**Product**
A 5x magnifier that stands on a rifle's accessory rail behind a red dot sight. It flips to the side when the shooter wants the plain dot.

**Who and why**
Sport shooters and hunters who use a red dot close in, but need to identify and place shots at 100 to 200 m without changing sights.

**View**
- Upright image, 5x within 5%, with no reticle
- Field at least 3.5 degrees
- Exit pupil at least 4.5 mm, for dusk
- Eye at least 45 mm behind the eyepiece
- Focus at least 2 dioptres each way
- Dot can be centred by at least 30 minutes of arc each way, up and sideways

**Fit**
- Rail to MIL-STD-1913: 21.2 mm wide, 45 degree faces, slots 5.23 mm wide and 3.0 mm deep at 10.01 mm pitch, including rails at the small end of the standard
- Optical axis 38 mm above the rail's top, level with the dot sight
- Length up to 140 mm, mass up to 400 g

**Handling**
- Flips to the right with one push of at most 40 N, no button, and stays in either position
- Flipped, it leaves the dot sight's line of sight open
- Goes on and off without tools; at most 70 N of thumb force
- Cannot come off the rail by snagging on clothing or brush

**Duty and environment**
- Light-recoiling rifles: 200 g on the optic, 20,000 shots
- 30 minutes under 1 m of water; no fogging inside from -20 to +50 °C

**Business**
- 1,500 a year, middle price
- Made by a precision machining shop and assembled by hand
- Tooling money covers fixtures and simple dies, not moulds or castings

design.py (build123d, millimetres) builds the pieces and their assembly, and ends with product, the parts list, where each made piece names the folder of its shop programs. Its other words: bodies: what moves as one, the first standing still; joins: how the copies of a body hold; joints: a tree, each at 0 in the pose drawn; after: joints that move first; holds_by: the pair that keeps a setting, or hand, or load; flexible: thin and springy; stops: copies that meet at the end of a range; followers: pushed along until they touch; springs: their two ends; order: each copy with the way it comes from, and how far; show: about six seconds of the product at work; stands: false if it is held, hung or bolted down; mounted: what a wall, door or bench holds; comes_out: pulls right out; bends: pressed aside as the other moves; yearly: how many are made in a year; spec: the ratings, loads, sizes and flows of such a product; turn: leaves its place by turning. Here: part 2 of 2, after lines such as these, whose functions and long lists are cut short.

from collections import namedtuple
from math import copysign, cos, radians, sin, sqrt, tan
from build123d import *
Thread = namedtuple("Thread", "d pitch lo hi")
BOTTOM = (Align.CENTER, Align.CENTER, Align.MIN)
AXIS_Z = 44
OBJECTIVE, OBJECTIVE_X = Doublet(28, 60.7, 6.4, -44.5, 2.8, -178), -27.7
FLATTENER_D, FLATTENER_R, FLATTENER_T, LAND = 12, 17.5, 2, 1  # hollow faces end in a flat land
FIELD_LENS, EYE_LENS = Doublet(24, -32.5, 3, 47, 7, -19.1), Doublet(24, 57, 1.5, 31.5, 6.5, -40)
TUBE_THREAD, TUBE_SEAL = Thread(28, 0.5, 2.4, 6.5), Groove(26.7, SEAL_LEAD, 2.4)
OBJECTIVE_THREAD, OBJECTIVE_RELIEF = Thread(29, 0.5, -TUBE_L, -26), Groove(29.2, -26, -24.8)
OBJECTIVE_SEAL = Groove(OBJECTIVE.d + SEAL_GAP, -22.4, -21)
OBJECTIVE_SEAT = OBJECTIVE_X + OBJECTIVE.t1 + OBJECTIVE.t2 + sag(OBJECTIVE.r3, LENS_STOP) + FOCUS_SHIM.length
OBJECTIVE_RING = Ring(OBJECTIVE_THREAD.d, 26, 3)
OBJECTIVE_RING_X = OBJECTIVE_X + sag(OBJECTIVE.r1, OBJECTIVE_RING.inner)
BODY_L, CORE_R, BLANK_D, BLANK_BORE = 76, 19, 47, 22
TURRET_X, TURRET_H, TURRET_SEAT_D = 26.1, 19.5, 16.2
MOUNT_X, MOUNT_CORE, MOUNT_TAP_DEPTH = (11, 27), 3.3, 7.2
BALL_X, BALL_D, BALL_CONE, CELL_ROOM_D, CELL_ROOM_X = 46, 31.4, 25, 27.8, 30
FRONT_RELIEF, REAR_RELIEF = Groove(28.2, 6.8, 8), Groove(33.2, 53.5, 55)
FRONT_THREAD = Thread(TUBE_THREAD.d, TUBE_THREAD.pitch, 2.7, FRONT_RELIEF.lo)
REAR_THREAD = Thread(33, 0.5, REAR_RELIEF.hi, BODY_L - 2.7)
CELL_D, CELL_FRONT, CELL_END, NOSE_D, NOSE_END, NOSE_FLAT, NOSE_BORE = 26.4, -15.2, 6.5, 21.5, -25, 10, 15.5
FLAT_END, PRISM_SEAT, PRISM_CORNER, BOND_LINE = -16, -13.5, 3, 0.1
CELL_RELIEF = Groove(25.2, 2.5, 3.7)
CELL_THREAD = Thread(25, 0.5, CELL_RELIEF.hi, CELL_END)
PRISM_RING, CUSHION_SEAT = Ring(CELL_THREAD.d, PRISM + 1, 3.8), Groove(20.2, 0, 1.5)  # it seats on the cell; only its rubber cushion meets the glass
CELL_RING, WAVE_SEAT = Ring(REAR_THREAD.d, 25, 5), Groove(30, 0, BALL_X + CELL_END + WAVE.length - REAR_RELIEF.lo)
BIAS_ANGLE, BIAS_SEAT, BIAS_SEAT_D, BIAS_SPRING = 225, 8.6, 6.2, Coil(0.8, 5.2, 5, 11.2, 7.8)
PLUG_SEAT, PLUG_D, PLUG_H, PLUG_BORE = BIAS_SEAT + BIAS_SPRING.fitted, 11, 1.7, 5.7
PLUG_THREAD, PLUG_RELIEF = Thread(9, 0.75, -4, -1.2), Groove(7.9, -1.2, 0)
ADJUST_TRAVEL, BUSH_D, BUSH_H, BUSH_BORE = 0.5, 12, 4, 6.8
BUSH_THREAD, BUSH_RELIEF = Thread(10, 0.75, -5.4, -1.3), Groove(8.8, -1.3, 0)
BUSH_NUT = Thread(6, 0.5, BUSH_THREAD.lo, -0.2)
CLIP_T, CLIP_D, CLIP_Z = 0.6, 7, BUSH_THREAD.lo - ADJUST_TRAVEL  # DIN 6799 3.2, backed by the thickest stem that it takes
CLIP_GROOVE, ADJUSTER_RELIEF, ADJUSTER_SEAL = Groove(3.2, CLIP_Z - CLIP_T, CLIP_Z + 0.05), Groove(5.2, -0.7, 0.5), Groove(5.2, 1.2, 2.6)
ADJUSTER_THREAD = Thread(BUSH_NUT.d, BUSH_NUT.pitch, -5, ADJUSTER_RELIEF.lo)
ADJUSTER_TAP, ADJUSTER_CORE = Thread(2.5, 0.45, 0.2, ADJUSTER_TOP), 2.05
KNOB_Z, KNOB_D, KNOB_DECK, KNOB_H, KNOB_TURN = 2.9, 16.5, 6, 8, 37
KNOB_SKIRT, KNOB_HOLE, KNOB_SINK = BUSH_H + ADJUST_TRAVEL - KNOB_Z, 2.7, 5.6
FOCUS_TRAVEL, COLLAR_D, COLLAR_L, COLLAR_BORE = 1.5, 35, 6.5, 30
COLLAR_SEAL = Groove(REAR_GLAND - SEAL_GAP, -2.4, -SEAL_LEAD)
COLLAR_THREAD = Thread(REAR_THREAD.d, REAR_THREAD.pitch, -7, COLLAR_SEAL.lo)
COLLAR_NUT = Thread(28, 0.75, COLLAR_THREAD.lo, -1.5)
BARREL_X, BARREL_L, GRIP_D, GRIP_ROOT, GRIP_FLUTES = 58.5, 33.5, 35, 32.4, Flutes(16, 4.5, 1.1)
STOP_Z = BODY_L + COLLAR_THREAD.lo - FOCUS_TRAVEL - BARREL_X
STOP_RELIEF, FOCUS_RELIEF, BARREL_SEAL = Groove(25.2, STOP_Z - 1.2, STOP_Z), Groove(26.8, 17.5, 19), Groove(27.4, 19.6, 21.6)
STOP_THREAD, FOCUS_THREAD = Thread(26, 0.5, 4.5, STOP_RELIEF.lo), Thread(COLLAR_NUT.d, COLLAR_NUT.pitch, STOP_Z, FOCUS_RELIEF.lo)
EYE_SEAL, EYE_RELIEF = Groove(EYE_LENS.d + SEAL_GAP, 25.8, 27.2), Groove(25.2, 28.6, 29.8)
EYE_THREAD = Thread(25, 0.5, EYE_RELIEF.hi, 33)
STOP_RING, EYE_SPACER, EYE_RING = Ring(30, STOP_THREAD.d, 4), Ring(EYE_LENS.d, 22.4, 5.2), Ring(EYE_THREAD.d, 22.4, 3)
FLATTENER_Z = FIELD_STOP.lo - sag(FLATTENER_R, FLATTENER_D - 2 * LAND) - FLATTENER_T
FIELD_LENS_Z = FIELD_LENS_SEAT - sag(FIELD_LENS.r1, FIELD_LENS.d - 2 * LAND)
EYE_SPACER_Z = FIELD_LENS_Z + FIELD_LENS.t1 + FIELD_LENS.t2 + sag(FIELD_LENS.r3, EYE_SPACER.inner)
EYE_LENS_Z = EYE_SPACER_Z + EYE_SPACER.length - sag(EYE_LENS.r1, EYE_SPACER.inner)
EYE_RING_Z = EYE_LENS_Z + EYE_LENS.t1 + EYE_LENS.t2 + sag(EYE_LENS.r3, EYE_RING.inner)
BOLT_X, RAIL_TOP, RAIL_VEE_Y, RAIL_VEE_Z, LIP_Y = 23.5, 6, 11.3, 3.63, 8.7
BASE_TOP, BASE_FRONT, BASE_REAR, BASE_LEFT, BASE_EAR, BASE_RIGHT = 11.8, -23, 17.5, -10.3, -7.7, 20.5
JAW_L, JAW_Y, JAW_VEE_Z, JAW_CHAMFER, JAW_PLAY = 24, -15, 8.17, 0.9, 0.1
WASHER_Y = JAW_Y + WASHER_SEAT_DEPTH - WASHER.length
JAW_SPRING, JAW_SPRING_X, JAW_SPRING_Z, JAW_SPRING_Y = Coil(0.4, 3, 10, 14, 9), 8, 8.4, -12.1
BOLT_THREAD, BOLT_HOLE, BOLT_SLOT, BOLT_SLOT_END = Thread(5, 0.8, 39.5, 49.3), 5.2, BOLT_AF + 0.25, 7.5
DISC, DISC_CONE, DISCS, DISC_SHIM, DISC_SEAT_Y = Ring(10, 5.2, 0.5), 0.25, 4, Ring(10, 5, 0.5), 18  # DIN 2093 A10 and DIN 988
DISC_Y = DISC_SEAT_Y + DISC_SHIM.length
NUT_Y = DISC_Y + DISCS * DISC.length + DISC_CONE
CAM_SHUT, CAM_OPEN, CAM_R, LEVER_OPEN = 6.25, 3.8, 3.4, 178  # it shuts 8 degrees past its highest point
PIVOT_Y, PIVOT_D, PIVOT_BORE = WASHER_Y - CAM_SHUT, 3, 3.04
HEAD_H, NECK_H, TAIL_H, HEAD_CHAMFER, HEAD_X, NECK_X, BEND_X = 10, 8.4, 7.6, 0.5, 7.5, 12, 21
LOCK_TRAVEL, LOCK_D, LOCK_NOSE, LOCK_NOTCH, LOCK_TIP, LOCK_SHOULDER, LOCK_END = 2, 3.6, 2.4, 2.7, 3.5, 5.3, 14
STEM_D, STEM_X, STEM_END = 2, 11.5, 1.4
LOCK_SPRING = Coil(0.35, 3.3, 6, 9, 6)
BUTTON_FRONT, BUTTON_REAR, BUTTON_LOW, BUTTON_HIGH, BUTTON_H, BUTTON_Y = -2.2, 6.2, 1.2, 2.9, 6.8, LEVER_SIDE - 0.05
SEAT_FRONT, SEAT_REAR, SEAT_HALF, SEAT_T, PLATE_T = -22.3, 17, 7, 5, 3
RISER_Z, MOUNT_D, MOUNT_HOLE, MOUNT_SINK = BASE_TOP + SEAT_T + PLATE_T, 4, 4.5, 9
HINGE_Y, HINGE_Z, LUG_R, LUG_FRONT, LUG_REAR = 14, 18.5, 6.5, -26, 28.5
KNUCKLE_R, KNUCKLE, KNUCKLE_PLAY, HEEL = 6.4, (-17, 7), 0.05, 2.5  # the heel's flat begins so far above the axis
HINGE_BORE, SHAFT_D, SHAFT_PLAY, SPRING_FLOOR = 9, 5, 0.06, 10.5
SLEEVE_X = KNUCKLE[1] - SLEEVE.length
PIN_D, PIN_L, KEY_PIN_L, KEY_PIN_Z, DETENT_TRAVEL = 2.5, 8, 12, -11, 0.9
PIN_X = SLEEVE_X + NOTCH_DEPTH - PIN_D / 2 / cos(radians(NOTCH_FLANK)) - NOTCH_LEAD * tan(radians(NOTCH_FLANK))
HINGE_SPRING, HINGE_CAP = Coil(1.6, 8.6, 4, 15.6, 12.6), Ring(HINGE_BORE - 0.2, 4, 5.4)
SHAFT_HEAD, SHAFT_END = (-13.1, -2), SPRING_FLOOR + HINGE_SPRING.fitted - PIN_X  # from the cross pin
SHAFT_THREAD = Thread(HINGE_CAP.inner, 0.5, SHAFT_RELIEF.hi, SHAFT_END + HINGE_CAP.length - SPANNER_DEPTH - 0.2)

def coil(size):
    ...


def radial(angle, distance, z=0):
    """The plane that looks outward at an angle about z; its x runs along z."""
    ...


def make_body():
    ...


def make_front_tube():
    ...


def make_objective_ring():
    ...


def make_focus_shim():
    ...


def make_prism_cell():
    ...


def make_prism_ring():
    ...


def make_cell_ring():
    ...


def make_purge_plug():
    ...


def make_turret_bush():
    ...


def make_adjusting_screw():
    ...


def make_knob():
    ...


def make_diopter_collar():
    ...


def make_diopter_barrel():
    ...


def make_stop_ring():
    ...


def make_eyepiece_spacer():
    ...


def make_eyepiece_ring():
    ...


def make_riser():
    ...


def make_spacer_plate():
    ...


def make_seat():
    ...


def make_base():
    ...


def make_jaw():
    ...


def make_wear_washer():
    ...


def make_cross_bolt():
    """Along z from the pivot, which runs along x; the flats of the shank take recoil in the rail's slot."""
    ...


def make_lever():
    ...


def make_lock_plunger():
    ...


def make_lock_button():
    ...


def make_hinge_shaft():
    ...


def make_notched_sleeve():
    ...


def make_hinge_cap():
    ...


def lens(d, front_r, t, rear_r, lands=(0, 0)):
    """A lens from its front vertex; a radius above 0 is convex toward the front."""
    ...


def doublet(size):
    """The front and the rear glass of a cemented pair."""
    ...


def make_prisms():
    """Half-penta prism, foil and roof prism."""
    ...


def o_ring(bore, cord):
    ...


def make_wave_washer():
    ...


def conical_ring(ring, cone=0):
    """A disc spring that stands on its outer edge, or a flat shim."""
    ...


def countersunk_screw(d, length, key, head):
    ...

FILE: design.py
def make_key_pin():
    with BuildPart() as pin:
        Cylinder(PIN_D / 2, KEY_PIN_L, align=BOTTOM)
        chamfer(pin.edges().filter_by(GeomType.CIRCLE), 0.25)
    return pin.part


def hardened_dowel(d, length, lead):
    with BuildPart() as pin:
        with Locations((0, 0, lead)):
            Cylinder(d / 2, length - lead, align=BOTTOM)
        fillet(pin.edges().sort_by(Axis.Z)[-1], 0.08 * d)
        Cone(d / 2 - lead * tan(radians(15)), d / 2, lead, align=BOTTOM)
    return pin.part

def make_e_clip():
    with BuildPart() as clip:
        with BuildSketch():
            Circle(CLIP_D / 2)
            Circle(CLIP_GROOVE.d / 2, mode=Mode.SUBTRACT)
            Rectangle(CLIP_D, 0.85 * CLIP_GROOVE.d, align=(Align.MIN, Align.CENTER), mode=Mode.SUBTRACT)
        extrude(amount=CLIP_T)
    return clip.part


def make_tension_nut():
    with BuildPart() as nut:
        with BuildSketch():
            RegularPolygon(4, 6, major_radius=False)
        extrude(amount=4.7)
        Cylinder(3.7, 6.2, align=BOTTOM)
        Hole(BOLT_THREAD.d / 2)
    return nut.part


def on_axis(x, turn=0):
    return Pos(x, 0, AXIS_Z) * Plane.YZ.location * Rot(0, turn, 0)


def on_hinge(x):
    return Pos(BOLT_X + x, HINGE_Y, HINGE_Z) * Plane.YZ.location


def on_bolt(y):
    return Location((BOLT_X, y, RAIL_TOP), (-90, 0, 0))


def mid(groove):
    return (groove.lo + groove.hi) / 2


def thread(size, male):
    return {"male": male, "d": size.d, "pitch": size.pitch, "from": [0, 0, size.lo], "to": [0, 0, size.hi]}


def ring_thread(ring, pitch, male=True):
    return thread(Thread(ring.outer if male else ring.inner, pitch, 0, ring.length), male)


def tapped(d, pitch, plane, depth):
    return {"male": False, "d": d, "pitch": pitch, "from": list(plane.origin), "to": list(plane.offset(-depth).origin)}


TURRETS = [Pos(TURRET_X, 0, AXIS_Z + TURRET_H), Pos(TURRET_X, TURRET_H, AXIS_Z) * Rot(-90, 0, 0)]
KNOBS = [place * Rot(0, 0, KNOB_TURN) for place in TURRETS]
BIAS = on_axis(0) * radial(BIAS_ANGLE, BIAS_SEAT, TURRET_X).location
PIVOT = Pos(BOLT_X, PIVOT_Y, RAIL_TOP)

if __name__ == "__main__":
    first_prism, prism_foil, roof_prism = make_prisms()
    (crown, flint), (field_flint, field_crown), (eye_flint, eye_crown) = doublet(OBJECTIVE), doublet(FIELD_LENS), doublet(EYE_LENS)
    bush, adjuster, knob = make_turret_bush(), make_adjusting_screw(), make_knob()
    assembly = Compound(children=[
        on_axis(0) * make_body(),  # Body-1
        on_axis(0) * make_front_tube(),  # Front tube-1

        on_axis(mid(TUBE_SEAL)) * o_ring(26.5, 1),  # Tube seal-1
        on_axis(OBJECTIVE_SEAT, 180) * make_focus_shim(),  # Focus shim-1
        on_axis(OBJECTIVE_X) * flint,  # Objective flint-1
        on_axis(OBJECTIVE_X) * crown,  # Objective crown-1
        on_axis(mid(OBJECTIVE_SEAL)) * o_ring(28, 1),  # Objective seal-1
        on_axis(OBJECTIVE_RING_X, 180) * make_objective_ring(),  # Objective ring-1
        on_axis(BALL_X) * make_prism_cell(),  # Prism cell-1
        on_axis(BALL_X + PRISM_SEAT) * first_prism,  # Half-penta prism-1
        on_axis(BALL_X + PRISM_SEAT) * prism_foil,  # Prism foil-1
        on_axis(BALL_X + PRISM_SEAT) * roof_prism,  # Roof prism-1
        on_axis(BALL_X + CELL_RELIEF.lo + mid(CUSHION_SEAT)) * o_ring(16, 2),  # Prism cushion-1
        on_axis(BALL_X + CELL_RELIEF.lo) * make_prism_ring(),  # Prism ring-1
        on_axis(BALL_X + CELL_END) * make_wave_washer(),  # Wave washer-1
        on_axis(REAR_RELIEF.lo) * make_cell_ring(),  # Cell ring-1
        BIAS * coil(BIAS_SPRING),  # Bias spring-1
        BIAS * Pos(0, 0, BIAS_SPRING.fitted) * make_purge_plug(),  # Purge plug-1
        *[place * bush for place in TURRETS],  # Turret bush
        *[place * adjuster for place in KNOBS],  # Adjusting screw
        *[place * Pos(0, 0, mid(ADJUSTER_SEAL)) * o_ring(5, 1) for place in TURRETS],  # Turret seal
        *[place * Pos(0, 0, CLIP_GROOVE.lo) * make_e_clip() for place in TURRETS],  # Retaining clip
        *[place * Pos(0, 0, KNOB_Z) * knob for place in KNOBS],  # Knob
        *[place * Pos(0, 0, KNOB_Z + KNOB_DECK) * countersunk_screw(ADJUSTER_TAP.d, 8, 1.5, KNOB_SINK) for place in KNOBS],  # Knob screw
        on_axis(BODY_L) * make_diopter_collar(),  # Diopter collar-1
        on_axis(BODY_L + mid(COLLAR_SEAL)) * o_ring(31.5, 1),  # Collar seal-1
        on_axis(BARREL_X) * make_diopter_barrel(),  # Diopter barrel-1
        on_axis(BARREL_X + mid(BARREL_SEAL)) * o_ring(27.5, 1.5),  # Barrel seal-1
        on_axis(BARREL_X + STOP_Z, 180) * make_stop_ring(),  # Stop ring-1
        on_axis(BARREL_X + FLATTENER_Z) * lens(FLATTENER_D, -FLATTENER_R, FLATTENER_T, FLATTENER_R, (LAND, LAND)),  # Flattener lens-1
        on_axis(BARREL_X + FIELD_LENS_Z) * field_flint,  # Field flint-1
        on_axis(BARREL_X + FIELD_LENS_Z) * field_crown,  # Field crown-1
        on_axis(BARREL_X + EYE_SPACER_Z) * make_eyepiece_spacer(),  # Eyepiece spacer-1
        on_axis(BARREL_X + mid(EYE_SEAL)) * o_ring(24, 1),  # Eyepiece seal-1
        on_axis(BARREL_X + EYE_LENS_Z) * eye_flint,  # Eye flint-1
        on_axis(BARREL_X + EYE_LENS_Z) * eye_crown,  # Eye crown-1
        on_axis(BARREL_X + EYE_RING_Z) * make_eyepiece_ring(),  # Eyepiece ring-1
        Pos(BOLT_X, 0, RISER_Z) * make_riser(),  # Riser-1
        Pos(BOLT_X, 0, BASE_TOP + SEAT_T) * make_spacer_plate(),  # Spacer plate-1
        Pos(BOLT_X, 0, BASE_TOP) * make_seat(),  # Seat-1
        *[Location((x, 0, BASE_TOP + 0.12), (180, 0, 0)) * countersunk_screw(MOUNT_D, 16, 2.5, 8.96) for x in MOUNT_X],  # Mount screw
        Pos(BOLT_X, 0, 0) * make_base(),  # Base-1
        on_hinge(KNUCKLE[1]) * Rot(0, 180, 0) * make_notched_sleeve(),  # Notched sleeve-1
        on_hinge(PIN_X) * make_hinge_shaft(),  # Hinge shaft-1
        on_hinge(PIN_X) * Location((-PIN_L / 2, 0, 0), (0, 90, 0)) * hardened_dowel(PIN_D, PIN_L, 0.4),  # Cross pin-1
        on_hinge(PIN_X + KEY_PIN_Z) * Location((-KEY_PIN_L / 2, 0, 0), (0, 90, 0)) * make_key_pin(),  # Key pin-1
        on_hinge(SPRING_FLOOR) * coil(HINGE_SPRING),  # Hinge spring-1
        on_hinge(PIN_X + SHAFT_END) * make_hinge_cap(),  # Hinge cap-1
        Pos(BOLT_X, 0, 0) * make_jaw(),  # Jaw-1
        *[Location((BOLT_X + x, JAW_SPRING_Y, JAW_SPRING_Z), (-90, 0, 0)) * coil(JAW_SPRING) for x in (-JAW_SPRING_X, JAW_SPRING_X)],  # Jaw spring
        on_bolt(WASHER_Y) * make_wear_washer(),  # Wear washer-1
        PIVOT * Plane.ZX.location * make_cross_bolt(),  # Cross bolt-1
        on_bolt(DISC_SEAT_Y) * conical_ring(DISC_SHIM),  # Shim ring-1
        *[on_bolt(DISC_Y + k * DISC.length) * conical_ring(DISC, DISC_CONE) for k in range(DISCS)],  # Disc spring
        on_bolt(NUT_Y) * make_tension_nut(),  # Tension nut-1
        PIVOT * make_lever(),  # Lever-1
        PIVOT * Pos(0, 0, -HEAD_H / 2) * hardened_dowel(PIVOT_D, HEAD_H, 0.5),  # Pivot pin-1
        PIVOT * Plane.YZ.location * make_lock_plunger(),  # Lock plunger-1
        PIVOT * Plane.YZ.offset(LOCK_END).location * coil(LOCK_SPRING),  # Lock spring-1
        PIVOT * Pos(STEM_X, BUTTON_Y, 0) * make_lock_button(),  # Lock button-1
    ])

ALUMINIUM, BRASS = "aluminium 6061-T6", "brass C360"
STEEL, CASE_STEEL, SPRING_STEEL, STAINLESS = "alloy steel 42CrMo4", "case-hardening steel 16MnCr5", "spring steel", "stainless spring steel 301"
ANODISED = {"material": ALUMINIUM, "finish": "black anodised"}
BLACKENED = {"material": STEEL, "finish": "blackened steel"}  # manganese phosphate, oiled
WIRE, STAINLESS_WIRE = {"material": SPRING_STEEL, "finish": "steel"}, {"material": STAINLESS, "finish": "stainless steel"}
GLASS = {"material": "glass", "finish": "clear glass"}
OBJECTIVE_GLASS = "achromatic doublet 28 mm, f 104 mm within 1%, N-BK7 and F2, multi-coated"
FIELD_GLASS, EYE_GLASS = (f"cemented doublet 24 mm, f {f} mm, N-SF6 and N-LAK9, multi-coated" for f in (69, 37))
PRISMS = "Schmidt-Pechan prism pair 13 mm, BaK-4, multi-coated, silvered and phase-coated, with foil spacer"
FRONT, REAR, UP, DOWN, LEFT, RIGHT = [-1, 0, 0], [1, 0, 0], [0, 0, 1], [0, 0, -1], [0, -1, 0], [0, 1, 0]
ADJUST_TURN, FOCUS_TURN = 360 * ADJUST_TRAVEL / BUSH_NUT.pitch, 360 * FOCUS_TRAVEL / COLLAR_NUT.pitch
NUT_OFF = 360 * (PIVOT_Y + BOLT_THREAD.hi - NUT_Y + 0.5) / BOLT_THREAD.pitch
DISC_STACK = ["Shim ring-1", *[f"Disc spring-{k + 1}" for k in range(DISCS)]]
LOCKED = [("Objective ring-1", "Front tube-1"), ("Prism ring-1", "Prism cell-1"), ("Stop ring-1", "Diopter barrel-1"), ("Eyepiece ring-1", "Diopter barrel-1"),
          ("Hinge cap-1", "Hinge shaft-1"), *[(f"Knob screw-{n}", f"Adjusting screw-{n}") for n in (1, 2)],
          *[(copy, "Body-1") for copy in ("Front tube-1", "Cell ring-1", "Diopter collar-1", "Mount screw-1", "Mount screw-2")]]


def put(*copies, way=None, travel=30):
    return {"put": list(copies), **({"from": way, "travel": travel} if way else {})}


def turret(n, out, side):
    """The steps that build turret n and screw it in."""
    inward = [-v for v in out]
    return [{"group": f"turret {n}", "steps": [put(f"Adjusting screw-{n}"), put(f"Turret seal-{n}", way=out, travel=10), put(f"Turret bush-{n}", way=inward, travel=15),
                                              put(f"Retaining clip-{n}", way=side, travel=10)]},
            put(f"@turret {n}", way=out, travel=15), put(f"Knob-{n}", way=out, travel=10), put(f"Knob screw-{n}", way=out, travel=12)]


def spot(place, z=0):
    return list((place * Pos(0, 0, z)).position)


product = {
    "name": "5x flip-to-side magnifier with quick-release mount",
    "yearly": 1500,
    "pieces": {
        "Body": {"folder": "body", **ANODISED, "threads": [
            thread(FRONT_THREAD, False), thread(REAR_THREAD, False), *[tapped(BUSH_THREAD.d, BUSH_THREAD.pitch, radial(a, TURRET_H, TURRET_X), 7) for a in (0, 90)],
            tapped(PLUG_THREAD.d, PLUG_THREAD.pitch, radial(BIAS_ANGLE, PLUG_SEAT, TURRET_X), 4.4)]},
        "Front tube": {"folder": "front_tube", **ANODISED, "threads": [thread(TUBE_THREAD, True), thread(OBJECTIVE_THREAD, False)]},
        "Objective ring": {"folder": "objective_ring", **ANODISED, "threads": [ring_thread(OBJECTIVE_RING, OBJECTIVE_THREAD.pitch)]},
        "Focus shim": {"folder": "focus_shim", **ANODISED},
        "Prism cell": {"folder": "prism_cell", **ANODISED, "threads": [thread(CELL_THREAD, False)]},
        "Prism ring": {"folder": "prism_ring", **ANODISED, "threads": [ring_thread(PRISM_RING, CELL_THREAD.pitch)]},
        "Cell ring": {"folder": "cell_ring", **ANODISED, "threads": [ring_thread(CELL_RING, REAR_THREAD.pitch)]},
        "Purge plug": {"folder": "purge_plug", **ANODISED, "threads": [thread(PLUG_THREAD, True)]},
        "Turret bush": {"folder": "turret_bush", "material": BRASS, "finish": "dark grey nickel", "threads": [thread(BUSH_THREAD, True), thread(BUSH_NUT, False)]},
        "Adjusting screw": {"folder": "adjusting_screw", "material": BRASS, "finish": "brass", "threads": [thread(ADJUSTER_THREAD, True)]},
        "Knob": {"folder": "knob", **ANODISED},
        "Diopter collar": {"folder": "diopter_collar", **ANODISED, "threads": [thread(COLLAR_THREAD, True), thread(COLLAR_NUT, False)]},
        "Diopter barrel": {"folder": "diopter_barrel", **ANODISED, "threads": [thread(STOP_THREAD, True), thread(FOCUS_THREAD, True), thread(EYE_THREAD, False)]},
        "Stop ring": {"folder": "stop_ring", **ANODISED, "threads": [ring_thread(STOP_RING, STOP_THREAD.pitch, False)]},
        "Eyepiece spacer": {"folder": "eyepiece_spacer", **ANODISED},
        "Eyepiece ring": {"folder": "eyepiece_ring", **ANODISED, "threads": [ring_thread(EYE_RING, EYE_THREAD.pitch)]},
        "Riser": {"folder": "riser", **ANODISED},
        "Spacer plate": {"folder": "spacer_plate", **ANODISED},
        "Seat": {"folder": "seat", **ANODISED},
        "Base": {"folder": "base", **ANODISED},
        "Jaw": {"folder": "jaw", **ANODISED},
        "Notched sleeve": {"folder": "notched_sleeve", **BLACKENED},
        "Hinge shaft": {"folder": "hinge_shaft", **BLACKENED, "threads": [thread(SHAFT_THREAD, True)]},
        "Hinge cap": {"folder": "hinge_cap", **BLACKENED, "threads": [ring_thread(HINGE_CAP, SHAFT_THREAD.pitch, False)]},
        "Wear washer": {"folder": "wear_washer", **BLACKENED, "material": SPRING_STEEL},
        "Cross bolt": {"folder": "cross_bolt", **BLACKENED, "threads": [thread(BOLT_THREAD, True)]},
        "Lever": {"folder": "lever", **BLACKENED, "material": CASE_STEEL},
        "Lock plunger": {"folder": "lock_plunger", **BLACKENED},
        "Lock button": {"folder": "lock_button", **BLACKENED},
        "Bias spring": {"folder": "bias_spring", **WIRE},
        "Hinge spring": {"folder": "hinge_spring", **STAINLESS_WIRE},
        "Jaw spring": {"folder": "jaw_spring", **STAINLESS_WIRE},
        "Lock spring": {"folder": "lock_spring", **STAINLESS_WIRE},
        "Objective crown": {"bought": OBJECTIVE_GLASS, **GLASS, "grams": 7},
        "Objective flint": {"bought": OBJECTIVE_GLASS, **GLASS, "grams": 7},
        "Half-penta prism": {"bought": PRISMS, **GLASS, "grams": 6},
        "Prism foil": {"bought": PRISMS, "material": "steel", "finish": "blackened steel", "grams": 0.1},
        "Roof prism": {"bought": PRISMS, **GLASS, "grams": 5},
        "Flattener lens": {"bought": "singlet lens 12 mm, biconcave, f -16.6 mm, N-BK7 glass, multi-coated", **GLASS, "grams": 1},
        "Field flint": {"bought": FIELD_GLASS, **GLASS, "grams": 7},
        "Field crown": {"bought": FIELD_GLASS, **GLASS, "grams": 7},
        "Eye flint": {"bought": EYE_GLASS, **GLASS, "grams": 3},
        "Eye crown": {"bought": EYE_GLASS, **GLASS, "grams": 7},
        "Prism cushion": {"bought": "ORING 16x2"},
        "Objective seal": {"bought": "ORING 28x1"},
        "Tube seal": {"bought": "ORING 26.5x1"},
        "Collar seal": {"bought": "ORING 31.5x1"},
        "Barrel seal": {"bought": "ORING 27.5x1.5"},  # in silicone grease, as are the other seals and the focus and turret threads
        "Eyepiece seal": {"bought": "ORING 24x1"},
        "Turret seal": {"bought": "ORING 5x1"},
        "Retaining clip": {"bought": "DIN6799 3.2"},
        "Knob screw": {"bought": "ISO10642 M2.5x8", "finish": "blackened steel"},
        "Mount screw": {"bought": "ISO10642 M4x16", "finish": "blackened steel"},
        "Wave washer": {"bought": "wave spring washer for bearing 6200, 29.6 x 24.7 x 0.4, 45 N", "material": "spring steel", "finish": "blackened steel", "grams": 0.7, "flexible": True},
        "Disc spring": {"bought": "disc spring DIN 2093 A, 10 x 5.2 x 0.5, 325 N", "material": "spring steel 51CrV4", "finish": "blackened steel", "grams": 0.22, "flexible": True},
        "Shim ring": {"bought": "shim ring 5 x 10 x 0.5, steel, DIN 988", "material": "steel strip, cold rolled", "finish": "blackened steel", "grams": 0.23},
        "Tension nut": {"bought": "ISO7040 M5", "finish": "blackened steel"},
        "Cross pin": {"bought": "hardened dowel pin 2.5 m6 x 8, steel, ISO 8734", "material": "hardened steel, 60 HRC", "finish": "ground steel", "grams": 0.3},
        "Pivot pin": {"bought": "hardened dowel pin 3 m6 x 10, steel, ISO 8734", "material": "hardened steel, 60 HRC", "finish": "ground steel", "grams": 0.55},
        "Key pin": {"bought": "ISO2338 2.5x12"},
    },
    "bodies": {
        "base": ["Base-1", "Key pin-1", *DISC_STACK],
        "optic": ["Seat-1", "Notched sleeve-1", "Spacer plate-1", "Riser-1", "Mount screw-1", "Mount screw-2", "Body-1", "Front tube-1", "Tube seal-1",
                  "Focus shim-1", "Objective flint-1", "Objective crown-1", "Objective seal-1", "Objective ring-1", "Wave washer-1", "Cell ring-1", "Bias spring-1", "Purge plug-1",
                  "Turret bush-1", "Turret bush-2", "Diopter collar-1", "Collar seal-1"],
        "cell": ["Prism cell-1", "Half-penta prism-1", "Prism foil-1", "Roof prism-1", "Prism cushion-1", "Prism ring-1"],
        **{name: [f"{piece}-{n}" for piece in ("Adjusting screw", "Turret seal", "Retaining clip", "Knob", "Knob screw")] for n, name in ((1, "top adjuster"), (2, "side adjuster"))},
        "eyepiece": ["Diopter barrel-1", "Barrel seal-1", "Stop ring-1", "Flattener lens-1", "Field flint-1", "Field crown-1", "Eyepiece spacer-1",
                     "Eyepiece seal-1", "Eye flint-1", "Eye crown-1", "Eyepiece ring-1"],
        "shaft": ["Hinge shaft-1", "Cross pin-1", "Hinge cap-1"],
        "bolt": ["Cross bolt-1", "Pivot pin-1"],
        "nut": ["Tension nut-1"],
        "jaw": ["Jaw-1", "Wear washer-1"],
        "lever": ["Lever-1", "Lock spring-1"],
        "lock": ["Lock plunger-1", "Lock button-1"],
    },
    "joins": [["Cross pin-1", "Hinge shaft-1", "press"], ["Key pin-1", "Base-1", "press"],
              ["Pivot pin-1", "Cross bolt-1", "press"], ["Lock button-1", "Lock plunger-1", "press"],
              ["Flattener lens-1", "Diopter barrel-1", "glue"],  # optical cement
              *[[prism, "Prism cell-1", "glue"] for prism in ("Half-penta prism-1", "Roof prism-1")],  # elastic adhesive on their ground sides
              ["Notched sleeve-1", "Seat-1", "glue"],  # retaining compound
              *[[ring, host, "glue"] for ring, host in LOCKED],  # thread lock
              *[[copy, "Body-1", "glue"] for copy in ("Turret bush-1", "Turret bush-2", "Purge plug-1")]],  # thread sealant

    "joints": [
        {"name": "flip", "type": "hinge", "on": "base", "moves": "optic", "at": spot(on_hinge(SLEEVE_X)), "axis": FRONT, "range": [0, 90], "holds_by": ["Cross pin-1", "Notched sleeve-1"]},
        {"name": "detent", "type": "slide", "on": "base", "moves": "shaft", "at": spot(on_hinge(PIN_X)), "axis": FRONT, "range": [0, DETENT_TRAVEL]},
        {"name": "focus", "type": "screw", "on": "optic", "moves": "eyepiece", "at": spot(on_axis(BODY_L)), "axis": REAR, "pitch": COLLAR_NUT.pitch,
         "range": [-FOCUS_TURN, FOCUS_TURN], "holds_by": ["Barrel seal-1", "Diopter collar-1"]},
        *[{"name": name, "type": "screw", "on": "optic", "moves": body, "at": spot(TURRETS[n - 1]), "axis": out, "pitch": BUSH_NUT.pitch,
           "range": [-ADJUST_TURN, ADJUST_TURN], "holds_by": [f"Turret seal-{n}", f"Turret bush-{n}"]}
          for n, name, body, out in ((1, "elevation", "top adjuster", UP), (2, "windage", "side adjuster", RIGHT))],
        # Nothing stops the cell's roll: its flats and the bias spring centre it
        {"name": "centring", "type": "ball", "on": "optic", "moves": "cell", "at": spot(on_axis(BALL_X)), "axis": REAR, "range": {"tilt": [-1.6, 1.6], "lean": [-1.6, 1.6], "turn": [-2, 2]}},
        # The bolt follows the nut for the one turn that sets the grip; beyond it the clamp comes apart
        {"name": "bolt", "type": "slide", "on": "base", "moves": "bolt", "at": [BOLT_X, 0, RAIL_TOP], "axis": LEFT, "range": [-JAW_PLAY, BOLT_THREAD.pitch]},
        {"name": "tension", "type": "screw", "on": "bolt", "moves": "nut", "at": spot(on_bolt(NUT_Y)), "axis": RIGHT, "pitch": BOLT_THREAD.pitch,
         "range": [-360 * JAW_PLAY / BOLT_THREAD.pitch, NUT_OFF], "comes_out": True, "holds_by": ["Tension nut-1", "Cross bolt-1"]},  # by its nylon ring
        {"name": "lever", "type": "hinge", "on": "bolt", "moves": "lever", "at": spot(PIVOT), "axis": DOWN, "range": [0, LEVER_OPEN], "after": {"lock": LOCK_TRAVEL},
         "holds_by": ["Lock plunger-1", "Cross bolt-1"]},
        # Let go while the lever is open, the plunger rides on the bolt's eye, climbs its lobe and drops into the notch at the close
        {"name": "lock", "type": "slide", "on": "lever", "moves": "lock", "at": spot(PIVOT * Pos(STEM_X, 0, 0)), "axis": REAR, "range": [0, LOCK_TRAVEL]},
        # On a small rail the nut draws the jaw further in, up the base's chamfer
        {"name": "jaw", "type": "slide", "on": "base", "moves": "jaw", "at": [BOLT_X, JAW_Y, RAIL_TOP], "axis": LEFT, "range": [-JAW_PLAY, CAM_SHUT - CAM_OPEN + BOLT_THREAD.pitch]},
    ],
    "stops": [
        {"joint": "flip", "at": 0, "between": ["Seat-1", "Base-1"]}, {"joint": "flip", "at": 90, "between": ["Seat-1", "Base-1"]},
        {"joint": "focus", "at": -FOCUS_TURN, "between": ["Diopter barrel-1", "Diopter collar-1"]}, {"joint": "focus", "at": FOCUS_TURN, "between": ["Stop ring-1", "Diopter collar-1"]},
        *[{"joint": name, "at": at, "between": [f"{piece}-{n}", f"Turret bush-{n}"]} for n, name in ((1, "elevation"), (2, "windage"))
          for at, piece in ((-ADJUST_TURN, "Knob"), (ADJUST_TURN, "Retaining clip"))],
        {"joint": "lever", "at": 0, "between": ["Lever-1", "Wear washer-1"]}, {"joint": "lever", "at": LEVER_OPEN, "between": ["Lock button-1", "Jaw-1"]},
        {"joint": "lock", "at": 0, "between": ["Lock plunger-1", "Cross bolt-1"]}, {"joint": "lock", "at": LOCK_TRAVEL, "between": ["Lock button-1", "Lever-1"]},
    ],
    "followers": [
        {"joint": "detent", "between": ["Cross pin-1", "Notched sleeve-1"], "toward": -1},
        {"joint": "bolt", "between": ["Tension nut-1", DISC_STACK[-1]], "toward": 1},
        {"joint": "jaw", "between": ["Wear washer-1", "Lever-1"], "toward": 1},
        {"joint": "centring.lean", "between": ["Prism cell-1", "Adjusting screw-1"], "toward": -1},
        {"joint": "centring.tilt", "between": ["Prism cell-1", "Adjusting screw-2"], "toward": -1},
    ],
    "bends": [["Wave washer-1", "Prism cell-1"]],
    "springs": [
        {"copy": "Bias spring-1", "from": ["cell", spot(BIAS)], "to": ["optic", spot(BIAS, BIAS_SPRING.fitted)]},
        {"copy": "Hinge spring-1", "from": ["base", spot(on_hinge(SPRING_FLOOR))], "to": ["shaft", spot(on_hinge(SPRING_FLOOR), HINGE_SPRING.fitted)]},
        *[{"copy": f"Jaw spring-{n}", "from": ["jaw", [BOLT_X + x, JAW_SPRING_Y, JAW_SPRING_Z]], "to": ["base", [BOLT_X + x, JAW_SPRING_Y + JAW_SPRING.fitted, JAW_SPRING_Z]]}
          for n, x in ((1, -JAW_SPRING_X), (2, JAW_SPRING_X))],
        {"copy": "Lock spring-1", "from": ["lock", spot(PIVOT * Pos(LOCK_END, 0, 0))], "to": ["lever", spot(PIVOT * Pos(LOCK_END + LOCK_SPRING.fitted, 0, 0))]},
    ],
    "order": [
        put("Base-1"),
        {"group": "optic", "steps": [
            put("Body-1"),
            {"group": "cell", "steps": [put("Prism cell-1"), put("Half-penta prism-1", "Prism foil-1", "Roof prism-1", way=REAR),
                                        put("Prism cushion-1", way=REAR, travel=10), put("Prism ring-1", way=REAR, travel=10)]},
            put("@cell", way=REAR, travel=60), put("Wave washer-1", way=REAR), put("Cell ring-1", way=REAR),
            *turret(1, UP, FRONT), *turret(2, RIGHT, FRONT),
            {"group": "objective", "steps": [put("Front tube-1"), put("Focus shim-1", way=FRONT, travel=15), put("Objective seal-1", way=FRONT, travel=12),
                                             put("Objective flint-1", "Objective crown-1", way=FRONT, travel=15), put("Objective ring-1", way=FRONT, travel=10), put("Tube seal-1", way=REAR, travel=10)]},
            put("@objective", way=FRONT, travel=10),
            {"group": "eyepiece", "steps": [put("Diopter barrel-1"), put("Field flint-1", "Field crown-1", way=REAR), put("Eyepiece spacer-1", way=REAR), put("Eyepiece seal-1", way=REAR),
                                            put("Eye flint-1", "Eye crown-1", way=REAR), put("Eyepiece ring-1", way=REAR), put("Flattener lens-1", way=FRONT),
                                            put("Barrel seal-1", way=FRONT), put("Diopter collar-1", way=FRONT), put("Stop ring-1", way=FRONT), put("Collar seal-1", way=FRONT)]},
            put("@eyepiece", way=REAR),
            put("Bias spring-1", way=[0, -1, -1], travel=15), put("Purge plug-1", way=[0, -1, -1], travel=10),  # last, in the nitrogen chamber
            put("Riser-1", way=DOWN), put("Spacer plate-1", way=DOWN),
            {"group": "seat", "steps": [put("Seat-1"), put("Notched sleeve-1", way=REAR)]},
            put("@seat", way=DOWN), put("Mount screw-1", "Mount screw-2", way=DOWN)]},
        put("@optic", way=UP),
        {"group": "shaft", "steps": [put("Hinge shaft-1"), put("Cross pin-1", way=RIGHT, travel=10)]},
        put("@shaft", way=FRONT, travel=55), put("Key pin-1", way=RIGHT, travel=15), put("Hinge spring-1", way=REAR, travel=20), put("Hinge cap-1", way=REAR, travel=10),
        put("Jaw spring-1", "Jaw spring-2", way=LEFT, travel=12), put("Jaw-1", way=LEFT, travel=10), put("Wear washer-1", way=LEFT, travel=5),
        {"group": "lever", "steps": [put("Lever-1"), put("Lock spring-1", way=FRONT), put("Lock plunger-1", way=FRONT), put("Lock button-1", way=LEFT, travel=10),
                                     put("Cross bolt-1", way=FRONT, travel=15), put("Pivot pin-1", way=UP, travel=12)]},
        put("@lever", way=LEFT, travel=50), *[put(copy, way=RIGHT, travel=12) for copy in DISC_STACK], put("Tension nut-1", way=RIGHT, travel=10),
    ],
    "show": [
        {"move": {"lock": LOCK_TRAVEL}, "seconds": 0.3}, {"move": {"lever": 120}, "seconds": 0.9}, {"move": {"lever": 0}, "seconds": 0.8}, {"move": {"lock": 0}, "seconds": 0.2},
        {"move": {"focus": 400}, "seconds": 1}, {"move": {"elevation": 180, "windage": -180}, "seconds": 1},
        {"move": {"flip": 90}, "seconds": 1}, {"move": {"flip": 0}, "seconds": 1},
    ],
    "stands": False,
    "mounted": ["Base-1"],  # the rail is not drawn; base and jaw grip it together
    "spec": {"size": [122.5, None, None], "grams": 360,
             "loads": [{"joint": "lever", "newtons": 70}, {"joint": "flip", "newtons": 40}, {"on": "Body-1", "newtons": 700, "way": FRONT}]},  # thumb, hand and recoil
}
